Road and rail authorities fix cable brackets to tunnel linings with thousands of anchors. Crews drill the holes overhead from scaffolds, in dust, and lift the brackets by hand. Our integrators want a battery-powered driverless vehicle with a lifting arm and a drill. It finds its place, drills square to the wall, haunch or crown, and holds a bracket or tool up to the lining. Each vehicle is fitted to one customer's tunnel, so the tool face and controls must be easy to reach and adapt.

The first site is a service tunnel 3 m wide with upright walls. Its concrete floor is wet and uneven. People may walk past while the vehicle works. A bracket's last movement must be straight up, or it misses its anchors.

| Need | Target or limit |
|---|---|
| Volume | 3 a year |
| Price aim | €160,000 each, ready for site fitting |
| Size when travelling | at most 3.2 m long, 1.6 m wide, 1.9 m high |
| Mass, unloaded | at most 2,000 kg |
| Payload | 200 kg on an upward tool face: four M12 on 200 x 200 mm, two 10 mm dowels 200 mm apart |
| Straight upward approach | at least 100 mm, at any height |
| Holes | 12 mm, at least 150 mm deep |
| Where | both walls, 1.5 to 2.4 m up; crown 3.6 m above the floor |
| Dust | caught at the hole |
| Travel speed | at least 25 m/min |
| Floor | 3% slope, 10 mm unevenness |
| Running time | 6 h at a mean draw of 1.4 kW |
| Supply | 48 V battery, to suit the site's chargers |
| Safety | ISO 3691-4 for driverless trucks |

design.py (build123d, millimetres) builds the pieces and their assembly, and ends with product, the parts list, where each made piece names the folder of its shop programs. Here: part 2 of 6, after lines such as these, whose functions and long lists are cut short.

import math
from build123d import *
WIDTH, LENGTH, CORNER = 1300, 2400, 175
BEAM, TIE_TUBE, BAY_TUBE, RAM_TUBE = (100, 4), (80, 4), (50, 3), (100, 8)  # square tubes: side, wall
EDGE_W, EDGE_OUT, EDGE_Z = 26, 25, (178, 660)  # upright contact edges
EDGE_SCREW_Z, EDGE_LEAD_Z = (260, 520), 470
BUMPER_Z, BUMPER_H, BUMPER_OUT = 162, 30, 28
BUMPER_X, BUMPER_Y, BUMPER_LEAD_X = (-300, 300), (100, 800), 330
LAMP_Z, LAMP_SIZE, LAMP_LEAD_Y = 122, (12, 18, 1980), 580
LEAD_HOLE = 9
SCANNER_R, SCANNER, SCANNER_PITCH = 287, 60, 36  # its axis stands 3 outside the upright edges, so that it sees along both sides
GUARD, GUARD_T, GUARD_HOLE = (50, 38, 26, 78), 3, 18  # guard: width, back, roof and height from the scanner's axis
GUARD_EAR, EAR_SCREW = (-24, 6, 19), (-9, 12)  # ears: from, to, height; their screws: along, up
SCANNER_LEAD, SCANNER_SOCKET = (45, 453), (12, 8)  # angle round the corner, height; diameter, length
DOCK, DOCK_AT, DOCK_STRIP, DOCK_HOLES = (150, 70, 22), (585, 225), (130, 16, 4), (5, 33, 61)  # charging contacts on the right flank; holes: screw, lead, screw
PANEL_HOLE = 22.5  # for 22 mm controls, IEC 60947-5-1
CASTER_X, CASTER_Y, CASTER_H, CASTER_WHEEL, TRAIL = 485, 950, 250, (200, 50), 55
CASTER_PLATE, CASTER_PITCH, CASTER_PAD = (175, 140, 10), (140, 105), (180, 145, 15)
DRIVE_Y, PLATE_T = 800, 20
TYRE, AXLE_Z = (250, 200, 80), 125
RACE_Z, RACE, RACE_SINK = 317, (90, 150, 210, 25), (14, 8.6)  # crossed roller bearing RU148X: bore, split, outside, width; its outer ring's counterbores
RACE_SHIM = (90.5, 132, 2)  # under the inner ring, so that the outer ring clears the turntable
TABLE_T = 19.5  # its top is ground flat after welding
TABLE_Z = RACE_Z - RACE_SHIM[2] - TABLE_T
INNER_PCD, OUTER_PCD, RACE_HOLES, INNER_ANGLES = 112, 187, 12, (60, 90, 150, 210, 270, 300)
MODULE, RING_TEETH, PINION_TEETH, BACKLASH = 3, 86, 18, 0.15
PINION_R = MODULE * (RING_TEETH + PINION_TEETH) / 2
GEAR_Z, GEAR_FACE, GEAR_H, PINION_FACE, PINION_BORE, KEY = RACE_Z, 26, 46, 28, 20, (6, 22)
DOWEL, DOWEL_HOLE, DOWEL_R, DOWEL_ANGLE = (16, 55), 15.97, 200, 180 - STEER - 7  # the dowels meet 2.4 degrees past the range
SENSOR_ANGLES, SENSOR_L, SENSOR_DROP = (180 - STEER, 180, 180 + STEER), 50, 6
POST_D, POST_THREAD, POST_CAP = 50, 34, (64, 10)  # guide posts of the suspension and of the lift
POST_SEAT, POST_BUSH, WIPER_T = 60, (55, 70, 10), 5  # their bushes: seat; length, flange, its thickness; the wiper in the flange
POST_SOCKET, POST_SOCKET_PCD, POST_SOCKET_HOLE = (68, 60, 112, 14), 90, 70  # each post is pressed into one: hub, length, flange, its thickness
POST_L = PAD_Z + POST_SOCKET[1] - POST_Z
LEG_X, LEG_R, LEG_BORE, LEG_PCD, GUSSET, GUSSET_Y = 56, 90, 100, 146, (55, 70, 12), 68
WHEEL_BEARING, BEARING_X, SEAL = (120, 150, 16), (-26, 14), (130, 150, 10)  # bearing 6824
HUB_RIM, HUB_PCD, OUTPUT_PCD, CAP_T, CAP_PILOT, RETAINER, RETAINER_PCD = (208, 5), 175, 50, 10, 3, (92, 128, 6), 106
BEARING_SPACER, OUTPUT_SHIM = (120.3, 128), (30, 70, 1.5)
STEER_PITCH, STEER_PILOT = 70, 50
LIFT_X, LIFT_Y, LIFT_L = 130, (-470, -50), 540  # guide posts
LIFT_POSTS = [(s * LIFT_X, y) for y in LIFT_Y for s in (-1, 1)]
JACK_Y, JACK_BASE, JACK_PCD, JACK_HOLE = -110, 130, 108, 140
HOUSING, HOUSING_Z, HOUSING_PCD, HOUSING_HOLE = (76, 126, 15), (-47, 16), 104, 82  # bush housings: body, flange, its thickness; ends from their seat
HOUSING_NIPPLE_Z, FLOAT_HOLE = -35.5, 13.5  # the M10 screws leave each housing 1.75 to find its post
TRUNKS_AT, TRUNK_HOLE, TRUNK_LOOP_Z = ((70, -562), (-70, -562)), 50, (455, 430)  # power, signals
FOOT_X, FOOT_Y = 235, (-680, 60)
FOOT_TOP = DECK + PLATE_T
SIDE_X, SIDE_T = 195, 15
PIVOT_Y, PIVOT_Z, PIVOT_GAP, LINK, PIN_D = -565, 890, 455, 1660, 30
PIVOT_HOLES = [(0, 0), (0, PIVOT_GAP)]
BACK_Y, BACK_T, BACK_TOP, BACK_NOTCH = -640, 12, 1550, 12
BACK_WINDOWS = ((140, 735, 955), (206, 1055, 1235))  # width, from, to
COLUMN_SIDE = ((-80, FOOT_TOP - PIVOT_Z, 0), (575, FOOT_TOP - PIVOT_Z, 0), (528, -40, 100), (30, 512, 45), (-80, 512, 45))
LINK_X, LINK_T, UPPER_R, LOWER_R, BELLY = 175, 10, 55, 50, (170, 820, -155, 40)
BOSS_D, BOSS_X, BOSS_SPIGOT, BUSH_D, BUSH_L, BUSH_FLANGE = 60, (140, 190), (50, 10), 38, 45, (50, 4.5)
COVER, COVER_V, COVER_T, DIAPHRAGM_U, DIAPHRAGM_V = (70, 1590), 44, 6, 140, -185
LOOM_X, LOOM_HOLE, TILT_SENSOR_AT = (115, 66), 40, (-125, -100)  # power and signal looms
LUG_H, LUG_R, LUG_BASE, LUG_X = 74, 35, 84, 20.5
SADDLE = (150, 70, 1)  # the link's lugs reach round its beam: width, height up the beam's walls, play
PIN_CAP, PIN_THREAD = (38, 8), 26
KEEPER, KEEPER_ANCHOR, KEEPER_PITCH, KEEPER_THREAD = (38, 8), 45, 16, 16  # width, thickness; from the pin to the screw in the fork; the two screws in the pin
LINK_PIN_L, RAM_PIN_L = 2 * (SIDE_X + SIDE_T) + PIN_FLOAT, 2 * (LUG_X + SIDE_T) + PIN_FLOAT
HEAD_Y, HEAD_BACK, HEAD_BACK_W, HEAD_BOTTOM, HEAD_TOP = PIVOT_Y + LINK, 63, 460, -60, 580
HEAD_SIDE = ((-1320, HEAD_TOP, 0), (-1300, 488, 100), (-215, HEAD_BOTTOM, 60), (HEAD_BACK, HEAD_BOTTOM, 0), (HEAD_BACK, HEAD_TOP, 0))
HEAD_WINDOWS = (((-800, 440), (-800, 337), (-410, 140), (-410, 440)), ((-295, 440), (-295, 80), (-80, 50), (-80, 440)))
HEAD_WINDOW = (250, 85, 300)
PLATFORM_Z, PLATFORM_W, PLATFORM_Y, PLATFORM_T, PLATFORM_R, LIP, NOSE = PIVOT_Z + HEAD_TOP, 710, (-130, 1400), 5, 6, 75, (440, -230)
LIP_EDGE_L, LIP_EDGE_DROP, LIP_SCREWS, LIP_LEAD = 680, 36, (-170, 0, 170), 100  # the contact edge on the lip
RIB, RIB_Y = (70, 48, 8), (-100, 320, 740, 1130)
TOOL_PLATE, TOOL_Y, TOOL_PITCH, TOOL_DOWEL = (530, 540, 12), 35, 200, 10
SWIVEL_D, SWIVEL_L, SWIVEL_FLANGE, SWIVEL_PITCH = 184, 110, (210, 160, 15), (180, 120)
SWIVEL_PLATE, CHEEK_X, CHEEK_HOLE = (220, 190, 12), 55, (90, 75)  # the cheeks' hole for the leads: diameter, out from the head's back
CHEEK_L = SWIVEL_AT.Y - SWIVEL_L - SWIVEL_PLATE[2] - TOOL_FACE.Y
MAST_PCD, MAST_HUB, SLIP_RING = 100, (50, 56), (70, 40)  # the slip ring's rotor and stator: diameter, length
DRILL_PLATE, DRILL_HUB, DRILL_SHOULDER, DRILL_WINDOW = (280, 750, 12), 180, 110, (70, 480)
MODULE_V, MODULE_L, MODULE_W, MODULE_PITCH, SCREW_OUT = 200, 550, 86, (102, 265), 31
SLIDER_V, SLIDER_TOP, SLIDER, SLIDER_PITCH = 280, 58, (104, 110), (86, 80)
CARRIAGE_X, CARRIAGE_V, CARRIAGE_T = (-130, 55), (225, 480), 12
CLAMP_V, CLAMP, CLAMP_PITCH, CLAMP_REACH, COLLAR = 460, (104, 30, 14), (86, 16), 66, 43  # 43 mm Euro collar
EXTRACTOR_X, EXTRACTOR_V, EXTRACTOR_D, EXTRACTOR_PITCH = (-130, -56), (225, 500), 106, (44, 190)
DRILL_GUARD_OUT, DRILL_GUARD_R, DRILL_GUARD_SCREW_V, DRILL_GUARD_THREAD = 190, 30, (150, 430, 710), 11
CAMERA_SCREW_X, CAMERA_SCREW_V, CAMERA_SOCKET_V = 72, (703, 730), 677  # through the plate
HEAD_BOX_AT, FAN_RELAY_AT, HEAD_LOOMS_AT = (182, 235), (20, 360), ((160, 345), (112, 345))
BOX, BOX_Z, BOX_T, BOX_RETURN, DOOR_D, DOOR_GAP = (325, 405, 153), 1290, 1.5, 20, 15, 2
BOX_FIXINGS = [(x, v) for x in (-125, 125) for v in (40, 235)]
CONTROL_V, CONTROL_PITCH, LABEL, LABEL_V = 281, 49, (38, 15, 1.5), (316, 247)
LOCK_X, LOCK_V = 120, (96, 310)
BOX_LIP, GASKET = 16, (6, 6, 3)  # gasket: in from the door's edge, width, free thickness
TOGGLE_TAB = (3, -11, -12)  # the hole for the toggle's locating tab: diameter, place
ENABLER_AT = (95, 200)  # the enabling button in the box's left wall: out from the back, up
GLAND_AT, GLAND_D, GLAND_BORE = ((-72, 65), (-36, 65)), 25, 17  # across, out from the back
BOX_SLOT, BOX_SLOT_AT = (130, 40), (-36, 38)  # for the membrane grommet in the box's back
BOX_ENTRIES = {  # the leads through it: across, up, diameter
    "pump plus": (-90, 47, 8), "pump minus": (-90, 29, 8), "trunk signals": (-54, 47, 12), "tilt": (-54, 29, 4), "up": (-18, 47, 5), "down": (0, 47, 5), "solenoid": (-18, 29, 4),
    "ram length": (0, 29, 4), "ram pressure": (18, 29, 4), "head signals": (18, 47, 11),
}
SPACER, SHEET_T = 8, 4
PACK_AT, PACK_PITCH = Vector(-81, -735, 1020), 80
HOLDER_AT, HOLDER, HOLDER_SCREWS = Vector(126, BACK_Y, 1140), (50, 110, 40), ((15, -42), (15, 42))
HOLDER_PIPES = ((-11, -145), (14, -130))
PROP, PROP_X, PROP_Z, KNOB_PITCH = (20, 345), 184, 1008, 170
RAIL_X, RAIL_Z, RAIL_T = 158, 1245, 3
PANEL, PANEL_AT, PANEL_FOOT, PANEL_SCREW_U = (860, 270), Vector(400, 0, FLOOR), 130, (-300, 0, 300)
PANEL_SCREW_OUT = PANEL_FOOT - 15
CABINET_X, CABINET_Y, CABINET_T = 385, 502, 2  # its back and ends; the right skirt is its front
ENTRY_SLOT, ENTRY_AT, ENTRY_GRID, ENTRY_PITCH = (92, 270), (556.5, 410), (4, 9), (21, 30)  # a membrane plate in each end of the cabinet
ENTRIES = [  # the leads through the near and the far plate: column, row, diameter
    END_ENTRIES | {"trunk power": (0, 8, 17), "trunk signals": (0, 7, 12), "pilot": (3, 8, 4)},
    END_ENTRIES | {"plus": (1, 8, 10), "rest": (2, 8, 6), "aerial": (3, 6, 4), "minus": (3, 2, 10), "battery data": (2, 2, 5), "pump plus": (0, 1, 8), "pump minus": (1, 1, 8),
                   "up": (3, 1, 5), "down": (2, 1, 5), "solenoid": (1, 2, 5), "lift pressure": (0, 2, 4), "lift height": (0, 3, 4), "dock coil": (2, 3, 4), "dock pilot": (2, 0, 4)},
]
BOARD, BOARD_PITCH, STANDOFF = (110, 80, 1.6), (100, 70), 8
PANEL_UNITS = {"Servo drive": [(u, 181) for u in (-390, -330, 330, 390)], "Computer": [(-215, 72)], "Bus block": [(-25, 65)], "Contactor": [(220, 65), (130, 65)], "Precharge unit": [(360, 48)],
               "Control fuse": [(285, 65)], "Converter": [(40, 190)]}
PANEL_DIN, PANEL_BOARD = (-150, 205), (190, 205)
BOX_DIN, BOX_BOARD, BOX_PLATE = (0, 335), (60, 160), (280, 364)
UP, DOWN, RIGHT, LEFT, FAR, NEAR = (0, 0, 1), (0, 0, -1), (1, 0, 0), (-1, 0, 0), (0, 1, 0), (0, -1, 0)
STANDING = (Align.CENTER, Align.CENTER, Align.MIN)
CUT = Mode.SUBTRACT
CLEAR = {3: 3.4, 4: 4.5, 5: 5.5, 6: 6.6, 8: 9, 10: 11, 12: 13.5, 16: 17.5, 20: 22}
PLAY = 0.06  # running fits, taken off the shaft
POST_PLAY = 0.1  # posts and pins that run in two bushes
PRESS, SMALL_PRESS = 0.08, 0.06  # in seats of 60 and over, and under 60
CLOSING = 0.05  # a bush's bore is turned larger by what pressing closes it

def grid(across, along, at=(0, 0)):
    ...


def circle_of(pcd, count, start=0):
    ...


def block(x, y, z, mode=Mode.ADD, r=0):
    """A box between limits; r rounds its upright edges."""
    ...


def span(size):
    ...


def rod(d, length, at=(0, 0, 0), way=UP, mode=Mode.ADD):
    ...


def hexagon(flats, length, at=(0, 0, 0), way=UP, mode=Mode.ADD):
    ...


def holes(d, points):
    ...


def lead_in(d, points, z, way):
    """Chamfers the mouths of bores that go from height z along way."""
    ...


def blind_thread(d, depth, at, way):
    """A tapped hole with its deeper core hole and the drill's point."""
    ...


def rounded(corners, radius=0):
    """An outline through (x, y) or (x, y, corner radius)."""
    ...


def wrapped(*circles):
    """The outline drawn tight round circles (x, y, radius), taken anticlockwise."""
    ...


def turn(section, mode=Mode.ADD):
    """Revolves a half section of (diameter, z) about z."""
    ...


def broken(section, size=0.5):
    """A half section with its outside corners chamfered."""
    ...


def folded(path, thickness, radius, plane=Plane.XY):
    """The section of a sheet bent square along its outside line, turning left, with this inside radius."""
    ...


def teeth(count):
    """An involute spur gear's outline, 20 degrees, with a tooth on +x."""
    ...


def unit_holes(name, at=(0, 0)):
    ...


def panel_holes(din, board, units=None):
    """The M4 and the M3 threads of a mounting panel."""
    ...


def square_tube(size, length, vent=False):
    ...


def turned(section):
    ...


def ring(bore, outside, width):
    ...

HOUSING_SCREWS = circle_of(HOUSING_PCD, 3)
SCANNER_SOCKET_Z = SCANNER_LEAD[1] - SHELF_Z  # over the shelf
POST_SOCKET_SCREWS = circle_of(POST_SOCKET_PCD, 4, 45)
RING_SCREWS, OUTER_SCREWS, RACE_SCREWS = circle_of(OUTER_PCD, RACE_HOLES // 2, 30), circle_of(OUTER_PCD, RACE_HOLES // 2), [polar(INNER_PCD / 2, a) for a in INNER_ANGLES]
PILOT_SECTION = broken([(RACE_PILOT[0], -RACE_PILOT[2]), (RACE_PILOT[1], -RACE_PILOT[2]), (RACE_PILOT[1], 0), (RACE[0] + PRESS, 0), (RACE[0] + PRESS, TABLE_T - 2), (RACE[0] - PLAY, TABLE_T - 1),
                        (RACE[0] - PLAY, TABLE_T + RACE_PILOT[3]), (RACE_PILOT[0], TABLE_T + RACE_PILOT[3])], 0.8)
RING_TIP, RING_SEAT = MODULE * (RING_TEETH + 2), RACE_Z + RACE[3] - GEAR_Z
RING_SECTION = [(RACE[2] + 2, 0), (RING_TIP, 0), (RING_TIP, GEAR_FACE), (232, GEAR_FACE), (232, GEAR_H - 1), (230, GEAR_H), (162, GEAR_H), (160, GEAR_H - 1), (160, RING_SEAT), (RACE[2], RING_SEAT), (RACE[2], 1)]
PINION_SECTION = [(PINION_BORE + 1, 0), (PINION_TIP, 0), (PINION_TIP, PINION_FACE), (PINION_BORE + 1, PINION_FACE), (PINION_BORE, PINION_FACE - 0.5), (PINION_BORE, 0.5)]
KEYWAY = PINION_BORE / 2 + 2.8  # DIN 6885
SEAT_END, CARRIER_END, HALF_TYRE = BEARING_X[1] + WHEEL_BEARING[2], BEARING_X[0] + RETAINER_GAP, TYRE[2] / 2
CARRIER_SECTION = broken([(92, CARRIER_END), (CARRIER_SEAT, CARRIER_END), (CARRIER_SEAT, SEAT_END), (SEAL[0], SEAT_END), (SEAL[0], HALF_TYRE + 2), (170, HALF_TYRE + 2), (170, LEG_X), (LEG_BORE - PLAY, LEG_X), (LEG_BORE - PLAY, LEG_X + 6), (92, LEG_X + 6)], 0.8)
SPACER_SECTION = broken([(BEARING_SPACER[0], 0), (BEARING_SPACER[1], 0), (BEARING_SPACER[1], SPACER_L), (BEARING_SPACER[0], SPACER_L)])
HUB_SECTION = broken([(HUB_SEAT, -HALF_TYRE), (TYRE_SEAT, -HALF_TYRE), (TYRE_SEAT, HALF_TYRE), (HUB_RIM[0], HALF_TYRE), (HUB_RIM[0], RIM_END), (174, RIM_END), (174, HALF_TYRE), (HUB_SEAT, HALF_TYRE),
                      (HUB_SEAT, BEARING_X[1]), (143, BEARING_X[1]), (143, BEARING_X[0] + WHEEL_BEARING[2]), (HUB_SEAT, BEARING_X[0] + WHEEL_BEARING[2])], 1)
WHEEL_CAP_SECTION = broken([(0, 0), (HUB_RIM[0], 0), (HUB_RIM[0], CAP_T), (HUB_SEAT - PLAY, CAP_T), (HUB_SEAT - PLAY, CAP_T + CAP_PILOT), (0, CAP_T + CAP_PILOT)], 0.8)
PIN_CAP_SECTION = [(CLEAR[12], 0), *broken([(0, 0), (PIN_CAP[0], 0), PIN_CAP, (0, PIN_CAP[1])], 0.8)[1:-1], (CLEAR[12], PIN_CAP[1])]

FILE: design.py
def make_ring_gear():
    with BuildPart() as gear:
        extrude(teeth(RING_TEETH), amount=GEAR_FACE, dir=UP)
        turn([(0, GEAR_FACE), *RING_SECTION[3:6], (0, GEAR_H)])
        turn([(0, 0), RING_SECTION[0], *RING_SECTION[:5:-1], (0, GEAR_H)], CUT)
        for x, y in RING_SCREWS + OUTER_SCREWS:
            rod(8, GEAR_H - RING_SEAT, (x, y, RING_SEAT), UP, CUT)
    return gear.part


def make_pinion():
    with BuildPart() as pinion:
        turn(PINION_SECTION)
        extrude(teeth(PINION_TEETH), amount=PINION_FACE, dir=UP, mode=Mode.INTERSECT)
        block((0, KEYWAY), span(KEY[0]), (0, PINION_FACE), CUT)
    return pinion.part


def make_turntable():
    far = LEG_X + PLATE_T + GUSSET[0] - 10
    with BuildPart() as table:
        with BuildSketch():
            add(wrapped((far, -LEG_R + 5, 20), (far, LEG_R - 5, 20), (0, 0, 110), (-DOWEL_R, 30, 22), (-DOWEL_R, -30, 22), (0, 0, 110)))
            Circle(RACE[0] / 2, mode=CUT)
            holes(CLEAR[8], RACE_SCREWS)
            holes(STEER_PILOT, [(-PINION_R, 0)])
            holes(6, grid(STEER_PITCH, STEER_PITCH, (-PINION_R, 0)))
            holes(DOWEL_HOLE, [(-DOWEL_R, 0)])
        extrude(amount=TABLE_T)
        lead_in(STEER_PILOT, [(-PINION_R, 0)], 0, UP)
        lead_in(RACE[0], [(0, 0)], 0, UP)
    return table.part


def make_race_pilot():
    """Centres the bearing on the turntable, which fixes the gears' centre distance; the cables pass through it."""
    return turned(PILOT_SECTION)


def shim(size, screws):
    bore, outside, thickness = size
    with BuildPart() as piece:
        with BuildSketch():
            Circle(outside / 2)
            Circle(bore / 2, mode=CUT)
            holes(CLEAR[8], screws)
        extrude(amount=thickness)
    return piece.part


def make_race_shim():
    return shim(RACE_SHIM, RACE_SCREWS)


def make_output_shim():
    """Between the gearbox's flange and the wheel cap. The gap is measured on each wheel and the shim ground to it, so that the screws put no thrust on the bearings."""
    return shim(OUTPUT_SHIM, circle_of(OUTPUT_PCD, 6))


def make_bearing_spacer():
    return turned(SPACER_SECTION)


def make_wheel_leg():
    """Origin on the axle. The notch at the top lets the motor's cables through."""
    top = TABLE_Z - AXLE_Z
    with BuildPart() as leg:
        with BuildSketch():
            Circle(LEG_R)
            add(rounded([(-LEG_R, 0), (LEG_R, 0), (LEG_R, top), (25, top), (25, top - 50, 15), (-25, top - 50, 15), (-25, top), (-LEG_R, top)]))
            Circle(LEG_BORE / 2, mode=CUT)
            holes(CLEAR[10], circle_of(LEG_PCD, 4, 45))
        extrude(amount=PLATE_T)
        lead_in(LEG_BORE, [(0, 0)], PLATE_T, DOWN)
    return leg.part


def make_leg_gusset():
    with BuildPart() as gusset:
        with BuildSketch():
            Polygon((0, -8), (0, -GUSSET[1]), (12, -GUSSET[1]), (GUSSET[0], -12), (GUSSET[0], 0), (8, 0), align=None)
        extrude(amount=GUSSET[2])
    return gusset.part


def make_wheel_carrier():
    """Origin in the wheel's middle, z along the axle toward the leg."""
    with BuildPart() as carrier:
        turn(CARRIER_SECTION)
        for x, y in circle_of(RETAINER_PCD, 4):
            blind_thread(5, 10, (x, y, CARRIER_END), UP)
        for x, y in circle_of(LEG_PCD, 4, 45):
            rod(10, LEG_X - HALF_TYRE - 2, (x, y, LEG_X), DOWN, CUT)
    return carrier.part


def make_bearing_retainer():
    with BuildPart() as retainer:
        with BuildSketch():
            Circle(RETAINER[1] / 2)
            Circle(RETAINER[0] / 2, mode=CUT)
            holes(CLEAR[5], circle_of(RETAINER_PCD, 4))
        extrude(amount=RETAINER[2])
    return retainer.part


def make_wheel_hub():
    with BuildPart() as hub:
        turn(HUB_SECTION)
        for x, y in circle_of(HUB_PCD, 6):
            blind_thread(8, 18, (x, y, -HALF_TYRE), UP)
    return hub.part


def make_wheel_cap():
    with BuildPart() as cap:
        turn(WHEEL_CAP_SECTION)
        for x, y in circle_of(HUB_PCD, 6):
            rod(CLEAR[8], CAP_T, (x, y, 0), UP, CUT)
        for x, y in circle_of(OUTPUT_PCD, 6):
            rod(CLEAR[8], CAP_T + CAP_PILOT, (x, y, 0), UP, CUT)
    return cap.part


def make_pin_cap():
    return turned(PIN_CAP_SECTION)


KEEPER_HOLES = [(0, v) for v in span(KEEPER_PITCH)] + [(-KEEPER_ANCHOR, 0)]


def make_pin_keeper():
    """Origin on the pin's axis. Two screws hold it to the pin and one to the fork, so that the pin turns only in its bushes."""
    width, thickness = KEEPER
    with BuildPart() as keeper:
        with BuildSketch():
            with Locations((-KEEPER_ANCHOR / 2, 0)):
                RectangleRounded(KEEPER_ANCHOR + width, width, 6)
            holes(CLEAR[8], KEEPER_HOLES)
        extrude(amount=thickness)
    return keeper.part


# ================================================================ lift and column
POST_BUSH_SECTION = broken([(POST_D + CLOSING, POST_BUSH[2] - POST_BUSH[0]), (POST_SEAT + PRESS, POST_BUSH[2] - POST_BUSH[0]), (POST_SEAT + PRESS, 0), (POST_BUSH[1], 0), POST_BUSH[1:],
                            (POST_SEAT, POST_BUSH[2]), (POST_SEAT, POST_BUSH[2] - WIPER_T), (POST_D + CLOSING, POST_BUSH[2] - WIPER_T)], 0.8)
POST_GRIP, FLANGE_TOP = POST_D - POST_PLAY - SMALL_PRESS, PLATE_T + POST_SOCKET[3]
POST_SOCKET_SECTION = broken([(POST_GRIP, 0), (POST_SOCKET[0], 0), (POST_SOCKET[0], PLATE_T), (POST_SOCKET[2], PLATE_T), (POST_SOCKET[2], FLANGE_TOP), (POST_SOCKET[0], FLANGE_TOP), POST_SOCKET[:2], (POST_GRIP, POST_SOCKET[1])], 1)
HOUSING_SECTION = broken([(POST_SEAT, HOUSING_Z[0]), (HOUSING[0], HOUSING_Z[0]), (HOUSING[0], -HOUSING[2]), (HOUSING[1], -HOUSING[2]), (HOUSING[1], 0), (HOUSING[0], 0), (HOUSING[0], HOUSING_Z[1]), (POST_SEAT, HOUSING_Z[1])], 0.8)
BOSS_L = BOSS_X[1] - BOSS_X[0]
BOSS_SECTION = broken([(BUSH_D, -BOSS_L - BOSS_SPIGOT[1]), (BOSS_SPIGOT[0] - 0.4, -BOSS_L - BOSS_SPIGOT[1]), (BOSS_SPIGOT[0] - 0.4, -BOSS_L), (BOSS_D - 0.4, -BOSS_L), (BOSS_D - 0.4, 0), (BUSH_D, 0)], 0.8)
BUSH_SECTION = broken([(PIN_D + CLOSING, -BUSH_L), (BUSH_D + SMALL_PRESS, -BUSH_L), (BUSH_D + SMALL_PRESS, 0), (BUSH_FLANGE[0], 0), BUSH_FLANGE, (PIN_D + CLOSING, BUSH_FLANGE[1])])


def shaft_section(d, length):
    return broken([(0, 0), (d - POST_PLAY, 0), (d - POST_PLAY, length), (0, length)], 0.4)


def make_post_bush():
    return turned(POST_BUSH_SECTION)


def make_post_socket():
    """Origin on the underside of the plate that its flange lies on. It is set square on shims, which aren't drawn"""
    with BuildPart() as socket:
        turn(POST_SOCKET_SECTION)
        for x, y in POST_SOCKET_SCREWS:
            rod(CLEAR[12], POST_SOCKET[3], (x, y, PLATE_T), UP, CUT)
    return socket.part


def make_bush_housing():
    """Origin on its spot face under a lift plate. Its screws are tightened with the post in it; between the bush and the lower wiper lies a room for grease."""
    with BuildPart() as housing:
        turn(HOUSING_SECTION)
        for x, y in HOUSING_SCREWS:
            rod(FLOAT_HOLE, HOUSING[2], (x, y, 0), DOWN, CUT)
        rod(6, HOUSING[0], (0, 0, HOUSING_NIPPLE_Z), LEFT, CUT)
    return housing.part


def make_lift_post():
    return turned(shaft_section(POST_D, LIFT_L))


def make_spring_post():
    with BuildPart() as post:
        turn(shaft_section(POST_D, POST_L))
        blind_thread(16, POST_THREAD, (0, 0, 0), UP)
    return post.part


def pin(length):
    """The cap's thread at z = 0, the keeper's two at the other end."""
    with BuildPart() as piece:
        turn(shaft_section(PIN_D, length))
        blind_thread(12, PIN_THREAD, (0, 0, 0), UP)
        for x, y in KEEPER_HOLES[:2]:
            blind_thread(8, KEEPER_THREAD, (x, y, length), DOWN)
    return piece.part


def make_link_pin():
    return pin(LINK_PIN_L)


def make_ram_pin():
    return pin(RAM_PIN_L)


def make_column_foot():
    with BuildPart() as foot:
        with BuildSketch():
            with Locations((0, sum(FOOT_Y) / 2)):
                RectangleRounded(2 * FOOT_X, FOOT_Y[1] - FOOT_Y[0], 15)
            holes(CLEAR[16], [(0, JACK_Y)])
            holes(POST_SOCKET_HOLE, LIFT_POSTS)
            holes(12, [(x + u, y + v) for x, y in LIFT_POSTS for u, v in POST_SOCKET_SCREWS])
            holes(GLAND_D, TRUNKS_AT)  # M25 x 1.5 for the trunks' glands
        extrude(amount=PLATE_T)
    return foot.part


ANCHOR_HOLES = [(u - KEEPER_ANCHOR, v) for u, v in PIVOT_HOLES]


def make_column_side():
    """Origin on the lower pivot."""
    with BuildPart() as side:
        with BuildSketch():
            add(rounded(COLUMN_SIDE))
            holes(PIN_D, PIVOT_HOLES)
            holes(8, ANCHOR_HOLES)
        extrude(amount=SIDE_T)
        lead_in(PIN_D, PIVOT_HOLES, SIDE_T, DOWN)
    return side.part


BACK_THREADS = ([(x, BOX_Z + v) for x, v in BOX_FIXINGS] + [(s * RAIL_X, RAIL_Z) for s in (-1, 1)] + [(PROP_X, PROP_Z + v) for v in span(KNOB_PITCH)]
                + [(HOLDER_AT.X + u, HOLDER_AT.Z + v) for u, v in HOLDER_SCREWS])
PACK_HOLES = [(PACK_AT.X + u, PACK_AT.Z) for u in span(PACK_PITCH)]


def make_column_back():
    """Drawn at its height above the floor."""
    with BuildPart() as back:
        with BuildSketch():
            add(rounded([(-SIDE_X, FOOT_TOP), (SIDE_X, FOOT_TOP), (SIDE_X, BACK_TOP, 12), (-SIDE_X, BACK_TOP, 12)]))
            holes(2 * BACK_NOTCH, [(x, FOOT_TOP) for x in span(2 * SIDE_X)])
            with Locations((BOX_SLOT_AT[0], BOX_Z + BOX_SLOT_AT[1])):
                RectangleRounded(BOX_SLOT[0] + 16, BOX_SLOT[1] + 24, 12, mode=CUT)
            for width, low, high in BACK_WINDOWS:
                with Locations((0, (low + high) / 2)):
                    RectangleRounded(width, high - low, 18, mode=CUT)
            holes(6, BACK_THREADS)
            holes(CLEAR[10], PACK_HOLES)
            holes(16, [(HOLDER_AT.X + u, HOLDER_AT.Z + v) for u, v in HOLDER_PIPES])
        extrude(amount=BACK_T)
    return back.part


def make_ram_lug():
    with BuildPart() as lug:
        with BuildSketch():
            add(wrapped((0, 0, LUG_R), (-LUG_BASE / 2, -LUG_H, 0), (LUG_BASE / 2, -LUG_H, 0)))
            Circle(PIN_D / 2, mode=CUT)
            holes(8, [(0, -KEEPER_ANCHOR)])
        extrude(amount=SIDE_T)
        lead_in(PIN_D, [(0, 0)], SIDE_T, DOWN)
    return lug.part


def make_beam_lug():
    """Origin on the pin. Its two horns are welded up the beam's side walls, which take the ram's thrust in their own planes."""
    (width, rise, play), (side, wall) = SADDLE, RAM_TUBE
    x, gap, top = width / 2, (side + play) / 2, LUG_H + rise
    with BuildPart() as lug:
        with BuildSketch():
            add(wrapped((0, 0, LUG_R), (x, LUG_H, 0), (gap + 10, top, 0), (-gap - 10, top, 0), (-x, LUG_H, 0)))
            add(rounded([(-gap, LUG_H, 2 * wall), (gap, LUG_H, 2 * wall), (gap, top), (-gap, top)]), mode=CUT)
            Circle(PIN_D / 2, mode=CUT)
            holes(8, [(0, KEEPER_ANCHOR)])
        extrude(amount=SIDE_T)
        lead_in(PIN_D, [(0, 0)], SIDE_T, DOWN)
    return lug.part


def make_safety_prop():
    """For service it is stood in its socket; with the lift on the deck, the arm is then let down onto it from the control box, and rests at 12 degrees."""
    with BuildPart() as prop:
        Box(PROP[0], PROP[1], PROP[0], align=STANDING)
        for v in span(KNOB_PITCH):
            rod(CLEAR[6], PROP[0], (0, v, 0), UP, CUT)
    return prop.part


def make_tie_rail():
    with BuildPart() as rail:
        with BuildSketch():
            Rectangle(2 * RAIL_X, 7)
            with Locations((-RAIL_X, 0), (RAIL_X, 0)):
                SlotOverall(30, 14)
                Circle(CLEAR[6] / 2, mode=CUT)
        extrude(amount=RAIL_T)
    return rail.part


# ================================================================ links and head
def make_upper_link_side():
    near, far, low, r = BELLY
    with BuildPart() as side:
        with BuildSketch():
            add(wrapped((0, 0, UPPER_R), (near, low, r), (far, low, r), (LINK, 0, UPPER_R)))
            holes(BOSS_D, [(0, 0), (LINK, 0)])
        extrude(amount=LINK_T)
    return side.part


def make_lower_link_side():
    with BuildPart() as side:
        with BuildSketch():
            SlotCenterPoint((LINK / 2, 0), (0, 0), 2 * LOWER_R)
            holes(BOSS_D, [(0, 0), (LINK, 0)])
        extrude(amount=LINK_T)
    return side.part


def make_link_cover():
    with BuildPart() as cover:
        with BuildSketch():
            Rectangle(2 * LINK_X, COVER[1] - COVER[0])
        extrude(amount=COVER_T)
    return cover.part


def make_link_diaphragm():
    with BuildPart() as plate:
        with BuildSketch():
            with Locations((0, (COVER_V + DIAPHRAGM_V) / 2)):
                Rectangle(2 * LINK_X, COVER_V - DIAPHRAGM_V)
            holes(LOOM_HOLE, [(x, 0) for x in LOOM_X])
            holes(4, unit_holes("Tilt sensor", TILT_SENSOR_AT))
        extrude(amount=COVER_T)
    return plate.part


def make_link_beam():
    return square_tube(RAM_TUBE, 2 * LINK_X, vent=True)


def make_link_tie():
    return square_tube(TIE_TUBE, 2 * LINK_X, vent=True)


def make_pivot_tube():
    with BuildPart() as tube:
        add(ring(BOSS_SPIGOT[0], BOSS_D, 2 * BOSS_X[0]))
        rod(6, BOSS_D / 2, (0, 0, BOSS_X[0]), NEAR, CUT)  # for the grease nipple
    return tube.part


def make_link_boss():
    """The bush's seat is line-bored after the link is welded."""
    return turned(BOSS_SECTION)


def make_link_bush():
    return turned(BUSH_SECTION)


def make_head_side():
    """Origin on the lower pivot."""
    with BuildPart() as side:
        with BuildSketch():
            add(rounded(HEAD_SIDE))
            for window in HEAD_WINDOWS:
                add(rounded(window, 15), mode=CUT)
            holes(PIN_D, PIVOT_HOLES)
            holes(8, ANCHOR_HOLES)
        extrude(amount=SIDE_T)
        lead_in(PIN_D, PIVOT_HOLES, SIDE_T, DOWN)
    return side.part


def make_head_back():
    width, low, high = HEAD_WINDOW
    with BuildPart() as back:
        with BuildSketch():
            add(rounded([(-HEAD_BACK_W / 2, HEAD_BOTTOM, 10), (HEAD_BACK_W / 2, HEAD_BOTTOM, 10), (HEAD_BACK_W / 2, HEAD_TOP), (-HEAD_BACK_W / 2, HEAD_TOP)]))
            with Locations((0, (low + high) / 2)):
                RectangleRounded(width, high - low, 35, mode=CUT)
            holes(4, unit_holes("Head box", HEAD_BOX_AT) + unit_holes("Fan relay", FAN_RELAY_AT))
            holes(LOOM_HOLE, HEAD_LOOMS_AT)
        extrude(amount=BACK_T)
    return back.part


def make_swivel_cheek():
    """Two stand out from the head's back and carry the swivel plate. Origin on the head's back, level with the swivel's axis."""
    with BuildPart() as cheek:
        with BuildSketch():
            Rectangle(CHEEK_L, SWIVEL_PLATE[1], align=(Align.MIN, Align.CENTER))
            holes(CHEEK_HOLE[0], [(CHEEK_HOLE[1], 0)])
        extrude(amount=BACK_T)
    return cheek.part


SWIVEL_SCREWS = grid(*SWIVEL_PITCH)


def make_swivel_plate():
    """Its bore centres the swivel by the slip ring's case."""
    with BuildPart() as plate:
        with BuildSketch():
            RectangleRounded(*SWIVEL_PLATE[:2], 12)
            Circle(SLIP_RING[0] / 2 + 0.15, mode=CUT)
            holes(10, SWIVEL_SCREWS)
        extrude(amount=SWIVEL_PLATE[2])
    return plate.part


LIP_HOLES = [(CLEAR[5], x) for x in LIP_SCREWS] + [(LEAD_HOLE, LIP_LEAD)]


def platform_top(far):
    x, nose = PLATFORM_W / 2, NOSE[0] / 2
    with BuildSketch() as top:
        add(rounded([(-nose, NOSE[1], 5), (nose, NOSE[1], 5), (nose, PLATFORM_Y[0], 10), (x, PLATFORM_Y[0], 15), (x, far), (-x, far), (-x, PLATFORM_Y[0], 15), (-nose, PLATFORM_Y[0], 10)]))
        with Locations((0, TOOL_Y)):
            RectangleRounded(TOOL_PITCH + 80, TOOL_PITCH + 80, 30, mode=CUT)
    return top.sketch


def make_platform():
    far, flat = PLATFORM_Y[1], PLATFORM_Y[1] - 30
    with BuildPart() as platform:
        extrude(platform_top(flat), amount=PLATFORM_T, dir=UP)
        extrude(folded([(far, PLATFORM_T - LIP), (far, PLATFORM_T), (flat, PLATFORM_T)], PLATFORM_T, PLATFORM_R, Plane.YZ), amount=PLATFORM_W / 2, both=True)
        fillet(platform.edges().filter_by(Axis.Y).group_by(Axis.Z)[0], 15)
        for d, x in LIP_HOLES:
            rod(d, PLATFORM_T, (x, far, -LIP_EDGE_DROP), NEAR, CUT)
    return platform.part


def make_platform_rib():
    with BuildPart() as rib:
        with BuildSketch():
            add(rounded([(0, -8), (0, -RIB[1]), (RIB[0], -RIB[1], 8), (RIB[0], 0), (8, 0)]))
        extrude(amount=RIB[2])
    return rib.part


def make_tool_plate():
    """Tool face: four M12 on 200 x 200 and two dowel holes"""
    with BuildPart() as plate:
        with BuildSketch():
            RectangleRounded(*TOOL_PLATE[:2], 90)
            holes(12, grid(TOOL_PITCH, TOOL_PITCH))
            holes(TOOL_DOWEL, [(x, 0) for x in span(TOOL_PITCH)])
            Circle(40, mode=CUT)
        extrude(amount=TOOL_PLATE[2])
    return plate.part


MODULE_MIDDLE, TUBE_X = MODULE_V + MODULE_L / 2, sum(EXTRACTOR_X) / 2
MAST_SCREWS = circle_of(MAST_PCD, 6, 30)
MODULE_SCREWS = [(x, MODULE_MIDDLE + k * MODULE_PITCH[1]) for k in (-1, 0, 1) for x in span(MODULE_PITCH[0])]
CAMERA_SCREWS = [(CAMERA_SCREW_X, v) for v in CAMERA_SCREW_V]
SLIDER_SCREWS, CLAMP_SCREWS = grid(*SLIDER_PITCH, (0, SLIDER_V)), grid(*CLAMP_PITCH, (0, CLAMP_V))
EXTRACTOR_SCREWS = grid(*EXTRACTOR_PITCH, (TUBE_X, sum(EXTRACTOR_V) / 2))

def make_drill_plate():
    """Origin on the swivel's axis, y toward the bit. The module covers its window."""
    width, length, thickness = DRILL_PLATE
    x = width / 2
    with BuildPart() as plate:
        with BuildSketch():
            add(wrapped((0, 0, DRILL_HUB / 2), (x, DRILL_SHOULDER, 0), (x - 5, length - 5, 5), (5 - x, length - 5, 5), (-x, DRILL_SHOULDER, 0)))
            Circle(MAST_HUB[0] / 2 + 0.15, mode=CUT)
            with Locations((0, MODULE_MIDDLE)):
                RectangleRounded(*DRILL_WINDOW, 20, mode=CUT)
            holes(CLEAR[8], MAST_SCREWS)
            holes(6, MODULE_SCREWS)
            holes(CLEAR[6], CAMERA_SCREWS)
            holes(18, [(CAMERA_SCREW_X, CAMERA_SOCKET_V)])
        extrude(amount=thickness)
        for s in (-1, 1):
            for v in DRILL_GUARD_SCREW_V:
                blind_thread(5, DRILL_GUARD_THREAD, (s * x, v, thickness / 2), (-s, 0, 0))
    return plate.part


def make_carriage():
    """Carries spindle and extractor on the module's slider. Origin on the swivel's axis, y toward the bit."""
    with BuildPart() as carriage:
        with BuildSketch():
            with Locations((sum(CARRIAGE_X) / 2, sum(CARRIAGE_V) / 2)):
                RectangleRounded(CARRIAGE_X[1] - CARRIAGE_X[0], CARRIAGE_V[1] - CARRIAGE_V[0], 8)
            holes(CLEAR[6], SLIDER_SCREWS + EXTRACTOR_SCREWS)
            holes(6, CLAMP_SCREWS)
        extrude(amount=CARRIAGE_T)
    return carriage.part


def make_drill_guard():
    """Covers slide, leads, chuck and bit. Origin on the drill plate's face, z toward the bit."""
    (width, length, thickness), top = DRILL_PLATE, DRILL_GUARD_OUT + BOX_T
    x = width / 2 + BOX_T
    with BuildPart() as guard:
        extrude(folded([(x, -thickness), (x, top), (-x, top), (-x, -thickness)], BOX_T, DRILL_GUARD_R, Plane.XY.offset(DRILL_SHOULDER)), amount=length - DRILL_SHOULDER, dir=UP)
        for v in DRILL_GUARD_SCREW_V:
            rod(CLEAR[5], 2 * x, (-x, -thickness / 2, v), RIGHT, CUT)
    return guard.part


CLAMP_NOSE, CLAMP_SLIT, CLAMP_END = 60, 3, CLAMP_REACH + 42
CLAMP_SCREW_Y = CLAMP_END - 11


def clamp_outline():
    width, _, base = CLAMP
    x = CLAMP_NOSE / 2
    return rounded([(-width / 2, 0), (width / 2, 0), (width / 2, base), (x, base, 7), (x, CLAMP_END, 4), (-x, CLAMP_END, 4), (-x, base, 7), (-width / 2, base)])


def make_spindle_clamp():
    """Origin on the carriage's face; the collar's axis is z. One screw across the slit draws it shut."""
    width, height, base = CLAMP
    x = CLAMP_NOSE / 2
    with BuildPart() as clamp:
        with BuildSketch(Plane.XY.offset(-height / 2)):
            add(clamp_outline())
            holes(COLLAR, [(0, CLAMP_REACH)])
        extrude(amount=height)
        block(span(CLAMP_SLIT), (CLAMP_REACH, CLAMP_END), span(height), CUT)
        for u, v in grid(*CLAMP_PITCH):
            rod(CLEAR[6], base, (u, 0, v), FAR, CUT)
        rod(CLEAR[8], x, (x, CLAMP_SCREW_Y, 0), LEFT, CUT)
        rod(8, x, (-x, CLAMP_SCREW_Y, 0), RIGHT, CUT)
    return clamp.part


# ================================================================ control box and panels
def make_box_shell():
    """Origin under the middle of the back, x across, -y toward the door."""
    x, depth = BOX[0] / 2, BOX[2]
    with BuildPart() as shell:
        extrude(folded([(x - BOX_RETURN, -depth), (x, -depth), (x, 0), (-x, 0), (-x, -depth), (BOX_RETURN - x, -depth)], BOX_T, BOX_T, Plane.XY.offset(BOX_T)), amount=BOX[1] - 2 * BOX_T, dir=UP)
        for u, v in BOX_FIXINGS:
            rod(CLEAR[6], BOX_T, (u, 0, v), NEAR, CUT)
        rod(PANEL_HOLE, BOX_T, (-x, -ENABLER_AT[0], ENABLER_AT[1]), RIGHT, CUT)
        with BuildSketch(Plane.XZ):
            with Locations(BOX_SLOT_AT):
                RectangleRounded(*BOX_SLOT, 8)
        extrude(amount=BOX_T, mode=CUT)
    return shell.part


def make_box_top():
    with BuildPart() as lid:
        block(span(BOX[0]), (-BOX[2], 0), (0, BOX_T), r=2 * BOX_T)
    return lid.part


def make_box_bottom():
    with BuildPart() as lid:
        block(span(BOX[0]), (-BOX[2], 0), (0, BOX_T), r=2 * BOX_T)
        for x, out in GLAND_AT:
            rod(GLAND_D + 0.5, BOX_T, (x, -out, 0), UP, CUT)
    return lid.part


DOOR_HOLES = [(PANEL_HOLE, -CONTROL_PITCH, CONTROL_V), (PANEL_HOLE, 0, CONTROL_V), (12.2, CONTROL_PITCH, CONTROL_V), (TOGGLE_TAB[0], CONTROL_PITCH + TOGGLE_TAB[1], CONTROL_V + TOGGLE_TAB[2])] + [(PANEL_HOLE, LOCK_X, v) for v in LOCK_V]


def make_box_door():
    """Origin in the middle of the lower edge of its face, z outward."""
    x, height, bend = BOX[0] / 2, BOX[1], 2 * BOX_T
    with BuildPart() as door:
        extrude(folded([(x, -DOOR_D), (x, 0), (-x, 0), (-x, -DOOR_D)], BOX_T, BOX_T, Plane.XZ.offset(-bend)), amount=height - 2 * bend, dir=FAR)
        extrude(folded([(height, -DOOR_D), (height, 0), (0, 0), (0, -DOOR_D)], BOX_T, BOX_T, Plane.YZ), amount=x - bend, both=True)
        for d, u, v in DOOR_HOLES:
            rod(d, BOX_T, (u, v, 0), DOWN, CUT)
    return door.part


def make_box_lip():
    """Joins the shell's two returns above and below, so that the gasket bears all round."""
    with BuildPart() as lip:
        block(span(BOX[0] - 2 * BOX_RETURN), span(BOX_LIP), (0, BOX_T))
    return lip.part


def border(inset, width, thickness):
    with BuildPart() as piece:
        with BuildSketch():
            RectangleRounded(BOX[0] - 2 * inset, BOX[1] - 2 * inset, 2)
            RectangleRounded(BOX[0] - 2 * (inset + width), BOX[1] - 2 * (inset + width), 4, mode=CUT)
        extrude(amount=thickness)
    return piece.part


def make_door_frame():
    return border(BOX_T, BOX_LIP, BOX_T)


def make_door_gasket():
    """Drawn free: the shut door squeezes it by a third."""
    return border(*GASKET)


def make_label():
    with BuildPart() as label:
        block(span(LABEL[0]), span(LABEL[1]), (0, LABEL[2]), r=1.5)
    return label.part


def make_box_plate():
    m4, m3 = panel_holes(BOX_DIN, BOX_BOARD)
    with BuildPart() as plate:
        with BuildSketch():
            with Locations((0, BOX[1] / 2)):
                RectangleRounded(*BOX_PLATE, 6)
            with Locations(BOX_SLOT_AT):
                RectangleRounded(BOX_SLOT[0] + 10, 2 * BOX_SLOT[1], 8, mode=CUT)
            holes(CLEAR[6], BOX_FIXINGS)
            holes(4, m4)
            holes(3, m3)
        extrude(amount=-SHEET_T)
    return plate.part


def make_panel():
    """Origin in the middle of the lower edge of its face; the foot is bent forward, where a driver reaches its screws."""
    m4, m3 = panel_holes(PANEL_DIN, PANEL_BOARD, PANEL_UNITS)
    with BuildPart() as panel:
        extrude(folded([(0, PANEL_FOOT), (0, -SHEET_T), (PANEL[1], -SHEET_T)], SHEET_T, SHEET_T, Plane.YZ), amount=PANEL[0] / 2, both=True)
        for d, spots in ((4, m4), (3, m3)):
            for u, v in spots:
                rod(d, SHEET_T, (u, v, 0), DOWN, CUT)
        for u in PANEL_SCREW_U:
            rod(CLEAR[6], SHEET_T, (u, 0, PANEL_SCREW_OUT), FAR, CUT)
    return panel.part


def make_valve_board():
    with BuildPart() as board:
        with BuildSketch():
            Rectangle(*BOARD[:2])
            holes(3.2, grid(*BOARD_PITCH))
        extrude(amount=BOARD[2])
    return board.part


# ================================================================ bought parts
SOCKET_HEAD = {3: (5.5, 2.5), 4: (7, 3), 5: (8.5, 4), 6: (10, 5), 8: (13, 6), 10: (16, 8), 12: (18, 10), 16: (24, 14)}  # ISO 4762: head, key
BUTTON_HEAD = {3: (5.7, 1.65, 2), 4: (7.6, 2.2, 2.5), 5: (9.5, 2.75, 3), 6: (10.5, 3.3, 4)}  # ISO 7380: head, height, key


def make_screw(d, length):
    head, key = SOCKET_HEAD[d]
    with BuildPart() as screw:
        turn([(0, -length), (0.85 * d, -length), (d, 0.08 * d - length), (d, 0), (head, 0), (head, 0.9 * d), (0.9 * head, d), (0, d)])
        hexagon(key, 0.55 * d, (0, 0, d), DOWN, CUT)
    return screw.part


def make_button_screw(d, length):
    head, height, key = BUTTON_HEAD[d]
    with BuildPart() as screw:
        turn([(0, -length), (0.85 * d, -length), (d, 0.08 * d - length), (d, 0), (head, 0), (head, 0.15 * height), (0.85 * head, 0.6 * height), (0.5 * head, height), (0, height)])
        hexagon(key, 0.6 * height, (0, 0, height), DOWN, CUT)
    return screw.part


def make_nut(d, flats, height):
    with BuildPart() as nut:
        hexagon(flats, height)
        rod(d, height, mode=CUT)
    return nut.part


def make_grommet(hole, sheet, bore, barb=5):
    """Its lips are drawn 0.4 into the sheet that they grip."""
    return turned([(bore, -sheet - 2), (hole + barb, -sheet - 2), (hole + barb, 0.4 - sheet), (hole, 0.4 - sheet), (hole, -0.4), (hole + 5, -0.4), (hole + 5, 2), (hole, 4), (bore, 4)])


def make_membrane_plate(slot, sheet, leads):
    """Snaps into a slot in a sheet, its flange on z = 0; its lips are drawn 0.4 into the sheet, and it is pierced for each lead (x, y, diameter)."""
    with BuildPart() as plate:
        for lap, z in ((4, (-0.4, 4)), (0, (0.4 - sheet, -0.4)), (1.5, (-sheet - 2, 0.4 - sheet))):
            block(span(slot[0] + 2 * lap), span(slot[1] + 2 * lap), z, r=8 + lap)
        for x, y, d in leads:
            rod(d, sheet + 6, (x, y, 4), DOWN, CUT)
    return plate.part


def entry_spot(k, name):
    """Where a lead passes the near or far entry plate, from the plate's middle."""
    return [pitch * (index - (count - 1) / 2) for index, count, pitch in zip(ENTRIES[k][name], ENTRY_GRID, ENTRY_PITCH)]


def make_entry_plate(k):
    return make_membrane_plate(ENTRY_SLOT, CABINET_T, [((-1, 1)[k] * u, v, lead[2]) for name, lead in ENTRIES[k].items() for u, v in [entry_spot(k, name)]])


def make_box_grommet():
    return make_membrane_plate(BOX_SLOT, BOX_T, [(x - BOX_SLOT_AT[0], v - BOX_SLOT_AT[1], d) for x, v, d in BOX_ENTRIES.values()])


def make_post_wiper():
    """Its lip is drawn 0.1 into the post."""
    lip = POST_D - POST_PLAY - 0.2
    return turned([(POST_D + 2, 0), (POST_SEAT + PRESS, 0), (POST_SEAT + PRESS, WIPER_T - 1), (POST_D + 3, WIPER_T - 1), (lip, WIPER_T), (lip, WIPER_T - 0.5), (POST_D + 2, 2)])


def make_dowel():
    return turned(broken([(0, 0), (DOWEL[0], 0), DOWEL, (0, DOWEL[1])], 1.6))


def make_upright_edge():
    """Origin on the skirt at floor level, z outward."""
    with BuildPart() as edge:
        with BuildSketch(Plane.XZ.offset(-EDGE_Z[0])):
            add(rounded([(-EDGE_W / 2, 0), (EDGE_W / 2, 0), (EDGE_W / 2, EDGE_OUT, 10), (-EDGE_W / 2, EDGE_OUT, 10)]))
        extrude(amount=EDGE_Z[1] - EDGE_Z[0], dir=FAR)
        for z in EDGE_SCREW_Z:
            rod(5, 10, (0, z, 0), UP, CUT)
    return edge.part


BUMPER_THREADS = [((x, 0, BUMPER_Z), NEAR) for x in BUMPER_X] + [((s * WIDTH / 2, LENGTH / 2 - y, BUMPER_Z), (s, 0, 0)) for s in (-1, 1) for y in BUMPER_Y]


def make_low_edge():
    x, y = WIDTH / 2, LENGTH / 2 - 1
    with BuildPart() as edge:
        with BuildLine(Plane.XY.offset(BUMPER_Z)) as run:
            FilletPolyline((x, y), (x, 0), (-x, 0), (-x, y), radius=CORNER)
        with BuildSketch(Plane((x, y, BUMPER_Z), RIGHT, NEAR)):
            add(rounded([(0, -BUMPER_H / 2), (BUMPER_OUT, -BUMPER_H / 2, 13), (BUMPER_OUT, BUMPER_H / 2, 13), (0, BUMPER_H / 2)]))
        sweep(path=run.line)
        for at, way in BUMPER_THREADS:
            rod(5, 11, Vector(at) - Vector(way), way, CUT)
    return edge.part


def make_lip_edge():
    with BuildPart() as edge:
        block(span(LIP_EDGE_L), span(EDGE_W), (0, EDGE_OUT))
        fillet(edge.edges().filter_by(Axis.X).group_by(Axis.Z)[-1], 10)
        for u in LIP_SCREWS:
            rod(5, 10, (u, 0, 0), UP, CUT)
    return edge.part


DOCK_POLES, DOCK_SEAT = [(0, v) for v in span(DOCK[1] / 2)], DOCK[2] - DOCK_STRIP[2] / 2


def make_dock_block():
    strip = make_dock_strip()
    with BuildPart() as dock:
        block(span(DOCK[0]), span(DOCK[1]), (0, DOCK[2]), r=4)
        with Locations(*spots(DOCK_POLES, DOCK_SEAT)):
            add(strip, mode=CUT)
        for u in DOCK_HOLES[::2]:
            rod(5, 10, (u, 0, 0), UP, CUT)
    return dock.part


def make_dock_strip():
    """Its wider foot is moulded into the block"""
    with BuildPart() as strip:
        block(span(DOCK_STRIP[0] + 4), span(DOCK_STRIP[1] + 4), (-2, 0), r=5)
        block(span(DOCK_STRIP[0]), span(DOCK_STRIP[1]), (0, DOCK_STRIP[2]), r=3)
    return strip.part


def make_light_strip():
    with BuildPart() as strip:
        block(span(LAMP_SIZE[2]), span(LAMP_SIZE[1]), (0, LAMP_SIZE[0]))
        fillet(strip.edges().filter_by(Axis.X).group_by(Axis.Z)[-1], 6)
    return strip.part


def make_scanner_base():
    with BuildPart() as base:
        block(span(SCANNER), span(SCANNER), (0, 30), r=8)
        chamfer(base.faces().sort_by(Axis.Z)[0].edges(), 2)
        rod(*SCANNER_SOCKET, (-SCANNER / 2, 0, SCANNER_SOCKET_Z - GUARD_T), LEFT)
        for s in (-1, 1):
            rod(5, 10, (0, s * SCANNER_PITCH / 2, 0), UP, CUT)
            rod(3, 6, (EAR_SCREW[0], s * SCANNER / 2, EAR_SCREW[1] - GUARD_T), (0, -s, 0), CUT)
    return base.part


def make_scanner_hood():
    return turned([(0, 30), (57, 30), (57, 38), (46, 40), (52, 64), (52, 69), (48, 71), (0, 71)])


def panel_part(head, behind, d=22):
    """A part for a panel hole: its head's (diameter, height) steps and a threaded barrel behind the panel's face."""
    return turned([(0, -behind), (d, -behind), (d, 0), *head, (0, head[-1][1])])


def make_stop_button():
    return panel_part([(29, 0), (29, 8), (20, 10), (20, 17), (33, 18), (33, 26), (28, 30), (14, 32)], 14)


def make_pilot_lamp():
    return panel_part([(29, 0), (29, 5), (26, 6), (25, 12), (16, 15)], 40)


def make_selector():
    with BuildPart() as knob:
        add(panel_part([(29, 0), (29, 7), (24, 8), (24, 11)], 12))
        block(span(7), span(24), (11, 24), r=2)
    return knob.part


def make_toggle():
    return panel_part([(15, 0), (15, 3), (8, 4), (4, 6), (6, 20), (3, 22)], 26, 12)


def make_isolator_knob():
    with BuildPart() as knob:
        add(panel_part([(60, 0), (60, 6), (44, 8), (44, 14)], 14))
        block(span(12), span(56), (14, 26), r=4)
    return knob.part


def make_charging_socket():
    return panel_part([(44, 0), (44, 5), (34, 6), (34, 22)], 36)


def make_pendant_socket():
    return panel_part([(29, 0), (29, 4), (25, 5), (25, 14)], 40)


def make_aerial():
    return panel_part([(60, 0), (60, 8), (50, 17), (30, 20)], 24)


def make_contact_block(size):
    """Screws onto a barrel from behind the panel."""
    with BuildPart() as body:
        rod(29, 8)
        block(span(size[0]), span(size[1]), (8, size[2]), r=2)
        rod(22, 14, mode=CUT)
    return body.part


def make_gland():
    with BuildPart() as gland:
        turn([(GLAND_BORE, -10), (GLAND_D, -10), (GLAND_D, 0), (28, 0), (28, 10), (31, 10), (31, 20), (24, 26), (GLAND_BORE, 26)])
        hexagon(30, 6)
        rod(GLAND_BORE, 6, mode=CUT)
    return gland.part


def make_grease_nipple():
    """DIN 71412 A, M6 x 1."""
    with BuildPart() as nipple:
        turn([(0, -5.5), (6, -5.5), (6, 0), (5, 3), (4.5, 6), (6.5, 8), (4, 10), (0, 10)])
        hexagon(7, 3)
    return nipple.part


PRESSURE_L = 40


def make_switch():
    """Inductive, M12 x 1; origin on its sensing face."""
    return turned([(0, 0), (12, 0), (12, SENSOR_L - 5), (9, SENSOR_L - 5), (9, SENSOR_L), (0, SENSOR_L)])


def make_pressure_sensor():
    with BuildPart() as sensor:
        turn([(0, -12), (14, -12), (14, 0), (18, 0), (18, PRESSURE_L - 10), (12, PRESSURE_L - 10), (12, PRESSURE_L), (0, PRESSURE_L)])
        hexagon(19, 7)
    return sensor.part


def make_caster_plate():
    top = CASTER_H - CASTER_PLATE[2]
    with BuildPart() as plate:
        block(span(CASTER_PLATE[0]), span(CASTER_PLATE[1]), (top, CASTER_H), r=10)
        turn([(0, 200), (44, 200), (44, 205), (30, 205), (30, 224), (92, 224), (92, top), (0, top)])
        for x, y in grid(*CASTER_PITCH):
            rod(CLEAR[12], CASTER_PLATE[2], (x, y, top), UP, CUT)
    return plate.part


def make_caster_fork():
    axle, inside = CASTER_WHEEL[0] / 2, CASTER_WHEEL[1] / 2 + 3
    with BuildPart() as fork:
        with BuildSketch(Plane.YZ):
            add(wrapped((TRAIL, axle, 26), (36, 215, 0), (-36, 215, 0)))
        extrude(amount=inside + 7, both=True)
        block(span(2 * inside), (-50, 100), (0, 205), CUT)
        rod(96, 19, (0, 0, 205))
        rod(30 + PLAY, 19, (0, 0, 205), UP, CUT)
        rod(20, 2 * inside + 26, (-inside - 13, TRAIL, axle), RIGHT)
    return fork.part


def make_caster_wheel():
    d, half = CASTER_WHEEL[0], CASTER_WHEEL[1] / 2
    side = [(20 + PLAY, half + 2.8), (56, half + 2.8), (64, 8), (d - 50, 8), (d - 42, half), (d - 8, half), (d, half - 4)]
    return turned([(a, -b) for a, b in side] + side[::-1])


def make_inner_race():
    with BuildPart() as race:
        add(ring(RACE[0], RACE[1] - PLAY, RACE[3]))
        for x, y in circle_of(INNER_PCD, RACE_HOLES):
            rod(8, RACE[3], (x, y, 0), UP, CUT)
    return race.part


def make_outer_race():
    with BuildPart() as race:
        add(ring(RACE[1], RACE[2], RACE[3]))
        for x, y in circle_of(OUTER_PCD, RACE_HOLES):
            rod(CLEAR[8], RACE[3], (x, y, 0), UP, CUT)
            rod(*RACE_SINK, (x, y, 0), UP, CUT)
    return race.part


def make_bearing_inner():
    return ring(WHEEL_BEARING[0], 135 - PLAY, WHEEL_BEARING[2])


def make_bearing_outer():
    return ring(135, *WHEEL_BEARING[1:])


def make_wheel_seal():
    bore, outside, width = SEAL
    return turned([(outside, 0), (outside, width - 1), (bore + 2, width - 1), (bore, 5), (bore + 3, 3), (bore + 6, width - 4), (outside - 6, width - 4), (outside - 6, 0)])


def make_tyre():
    d, bore, _ = TYRE
    return turned([(bore, -HALF_TYRE), (d - 10, -HALF_TYRE), (d, 5 - HALF_TYRE), (d, HALF_TYRE - 5), (d - 10, HALF_TYRE), (bore, HALF_TYRE)])


# The traction gearmotor's parts, except its brake and encoder, share the wheel's origin, with z along the axle.
GEAR_FLANGE, MOTOR_X, BRAKE_X, ENCODER_X, MOTOR_END = LEG_X + PLATE_T, 92, 212, 244, 268
OUTPUT_X = CAP_PILOT - HALF_TYRE + OUTPUT_SHIM[2]


def make_wheel_reducer():
    with BuildPart() as case:
        turn([(70 + PLAY, -31), (90, -31), (90, GEAR_FLANGE - 6), (LEG_BORE - PLAY, GEAR_FLANGE - 6), (LEG_BORE - PLAY, GEAR_FLANGE), (170, GEAR_FLANGE), (170, MOTOR_X), (24 + PLAY, MOTOR_X), (24 + PLAY, 20), (70 + PLAY, 20)])
        for x, y in circle_of(LEG_PCD, 4, 45):
            rod(CLEAR[10], MOTOR_X - GEAR_FLANGE, (x, y, GEAR_FLANGE), UP, CUT)
    return case.part


def make_wheel_output():
    with BuildPart() as output:
        rod(70, 19.8 - OUTPUT_X, (0, 0, OUTPUT_X))
        rod(24 + PLAY, 30, (0, 0, -10.2), UP, CUT)
        for x, y in circle_of(OUTPUT_PCD, 6):
            rod(8, 16, (x, y, OUTPUT_X), UP, CUT)
    return output.part


def make_traction_stator():
    with BuildPart() as stator:
        rod(120, 12, (0, 0, MOTOR_X))
        rod(104, BRAKE_X - MOTOR_X, (0, 0, MOTOR_X))
        block(span(50), (40, 72), (130, 190), r=4)
        turn([(0, MOTOR_X), (24 + PLAY, MOTOR_X), (24 + PLAY, 104), (61, 104), (61, 200), (14 + PLAY, 200), (14 + PLAY, BRAKE_X), (0, BRAKE_X)], CUT)
    return stator.part


def make_wheel_sun():
    return turned([(0, -10), (24, -10), (24, LEG_X), (0, LEG_X)])


def make_traction_rotor():
    return turned([(0, LEG_X), (24, LEG_X), (24, 104.2), (60, 104.2), (60, 199.8), (14, 199.8), (14, MOTOR_END - 6), (0, MOTOR_END - 6)])


def make_traction_brake():
    """Its lever latches the brake open for towing."""
    with BuildPart() as brake:
        add(ring(14.4, 96, ENCODER_X - BRAKE_X))
        rod(8, 50, (46, 0, 16), RIGHT)
    return brake.part


def make_traction_encoder():
    with BuildPart() as encoder:
        rod(60, MOTOR_END - ENCODER_X)
        rod(14, 42, (0, 0, 12), FAR)
        rod(14.4, MOTOR_END - ENCODER_X - 4, mode=CUT)
    return encoder.part


# The steering reducer's parts have their origin on the turntable's underside.
SUN_Z, STEER_MOTOR_Z, STEER_ENCODER_Z, SHAFT_STEP = -65, -90, -200, GEAR_Z - TABLE_Z
SHAFT_TOP = SHAFT_STEP + PINION_FACE - 0.5


def make_steering_reducer():
    with BuildPart() as case:
        block(span(90), span(90), (-12, 0), r=10)
        turn([(0, STEER_MOTOR_Z), (70, STEER_MOTOR_Z), (70, 0), (STEER_PILOT - PLAY, 0), (STEER_PILOT - PLAY, 6), (0, 6)])
        turn([(0, STEER_MOTOR_Z), (10 + PLAY, STEER_MOTOR_Z), (10 + PLAY, -45), (30 + PLAY, -45), (30 + PLAY, 6), (0, 6)], CUT)
        for x, y in grid(STEER_PITCH, STEER_PITCH):
            rod(CLEAR[6], 12, (x, y, 0), DOWN, CUT)
    return case.part


def key_outline():
    with BuildSketch(Plane((KEYWAY - KEY[0] - 0.3, 0, SHAFT_STEP + PINION_FACE / 2), UP, RIGHT)) as key:
        SlotOverall(KEY[1], KEY[0])
    return key.sketch


def make_steering_shaft():
    with BuildPart() as shaft:
        turn([(0, -44.8), (30, -44.8), (30, SHAFT_STEP), (PINION_BORE, SHAFT_STEP), (PINION_BORE, SHAFT_TOP), (0, SHAFT_TOP)])
        extrude(key_outline(), amount=KEY[0], mode=CUT)
        rod(8, 19, (0, 0, SHAFT_TOP), DOWN, CUT)
        rod(10 + PLAY, 25, (0, 0, -44.8), UP, CUT)
    return shaft.part


def make_steering_sun():
    return turned([(0, SUN_Z), (10, SUN_Z), (10, -20), (0, -20)])


def make_key():
    with BuildPart() as key:
        extrude(key_outline(), amount=KEY[0])
    return key.part


def servo_case(length, plug):
    """A 60 mm servo motor's case, from its flange at z = 0 downward."""
    with BuildPart() as case:
        block(span(60), span(60), (-length, 0), r=8)
        rod(16, 40, (0, 0, plug), RIGHT)
        turn([(0, -length), (10 + PLAY, -length), (10 + PLAY, 15 - length), (35, 15 - length), (35, -15), (10 + PLAY, -15), (10 + PLAY, 0), (0, 0)], CUT)
    return case.part


def servo_rotor(length, shaft):
    return turned([(0, -length - 20), (10, -length - 20), (10, 15.2 - length), (34, 15.2 - length), (34, -15.2), (10, -15.2), (10, shaft), (0, shaft)])


def make_steering_stator():
    return servo_case(STEER_MOTOR_Z - STEER_ENCODER_Z, -50)


def make_steering_rotor():
    return servo_rotor(STEER_MOTOR_Z - STEER_ENCODER_Z, SUN_Z - STEER_MOTOR_Z)
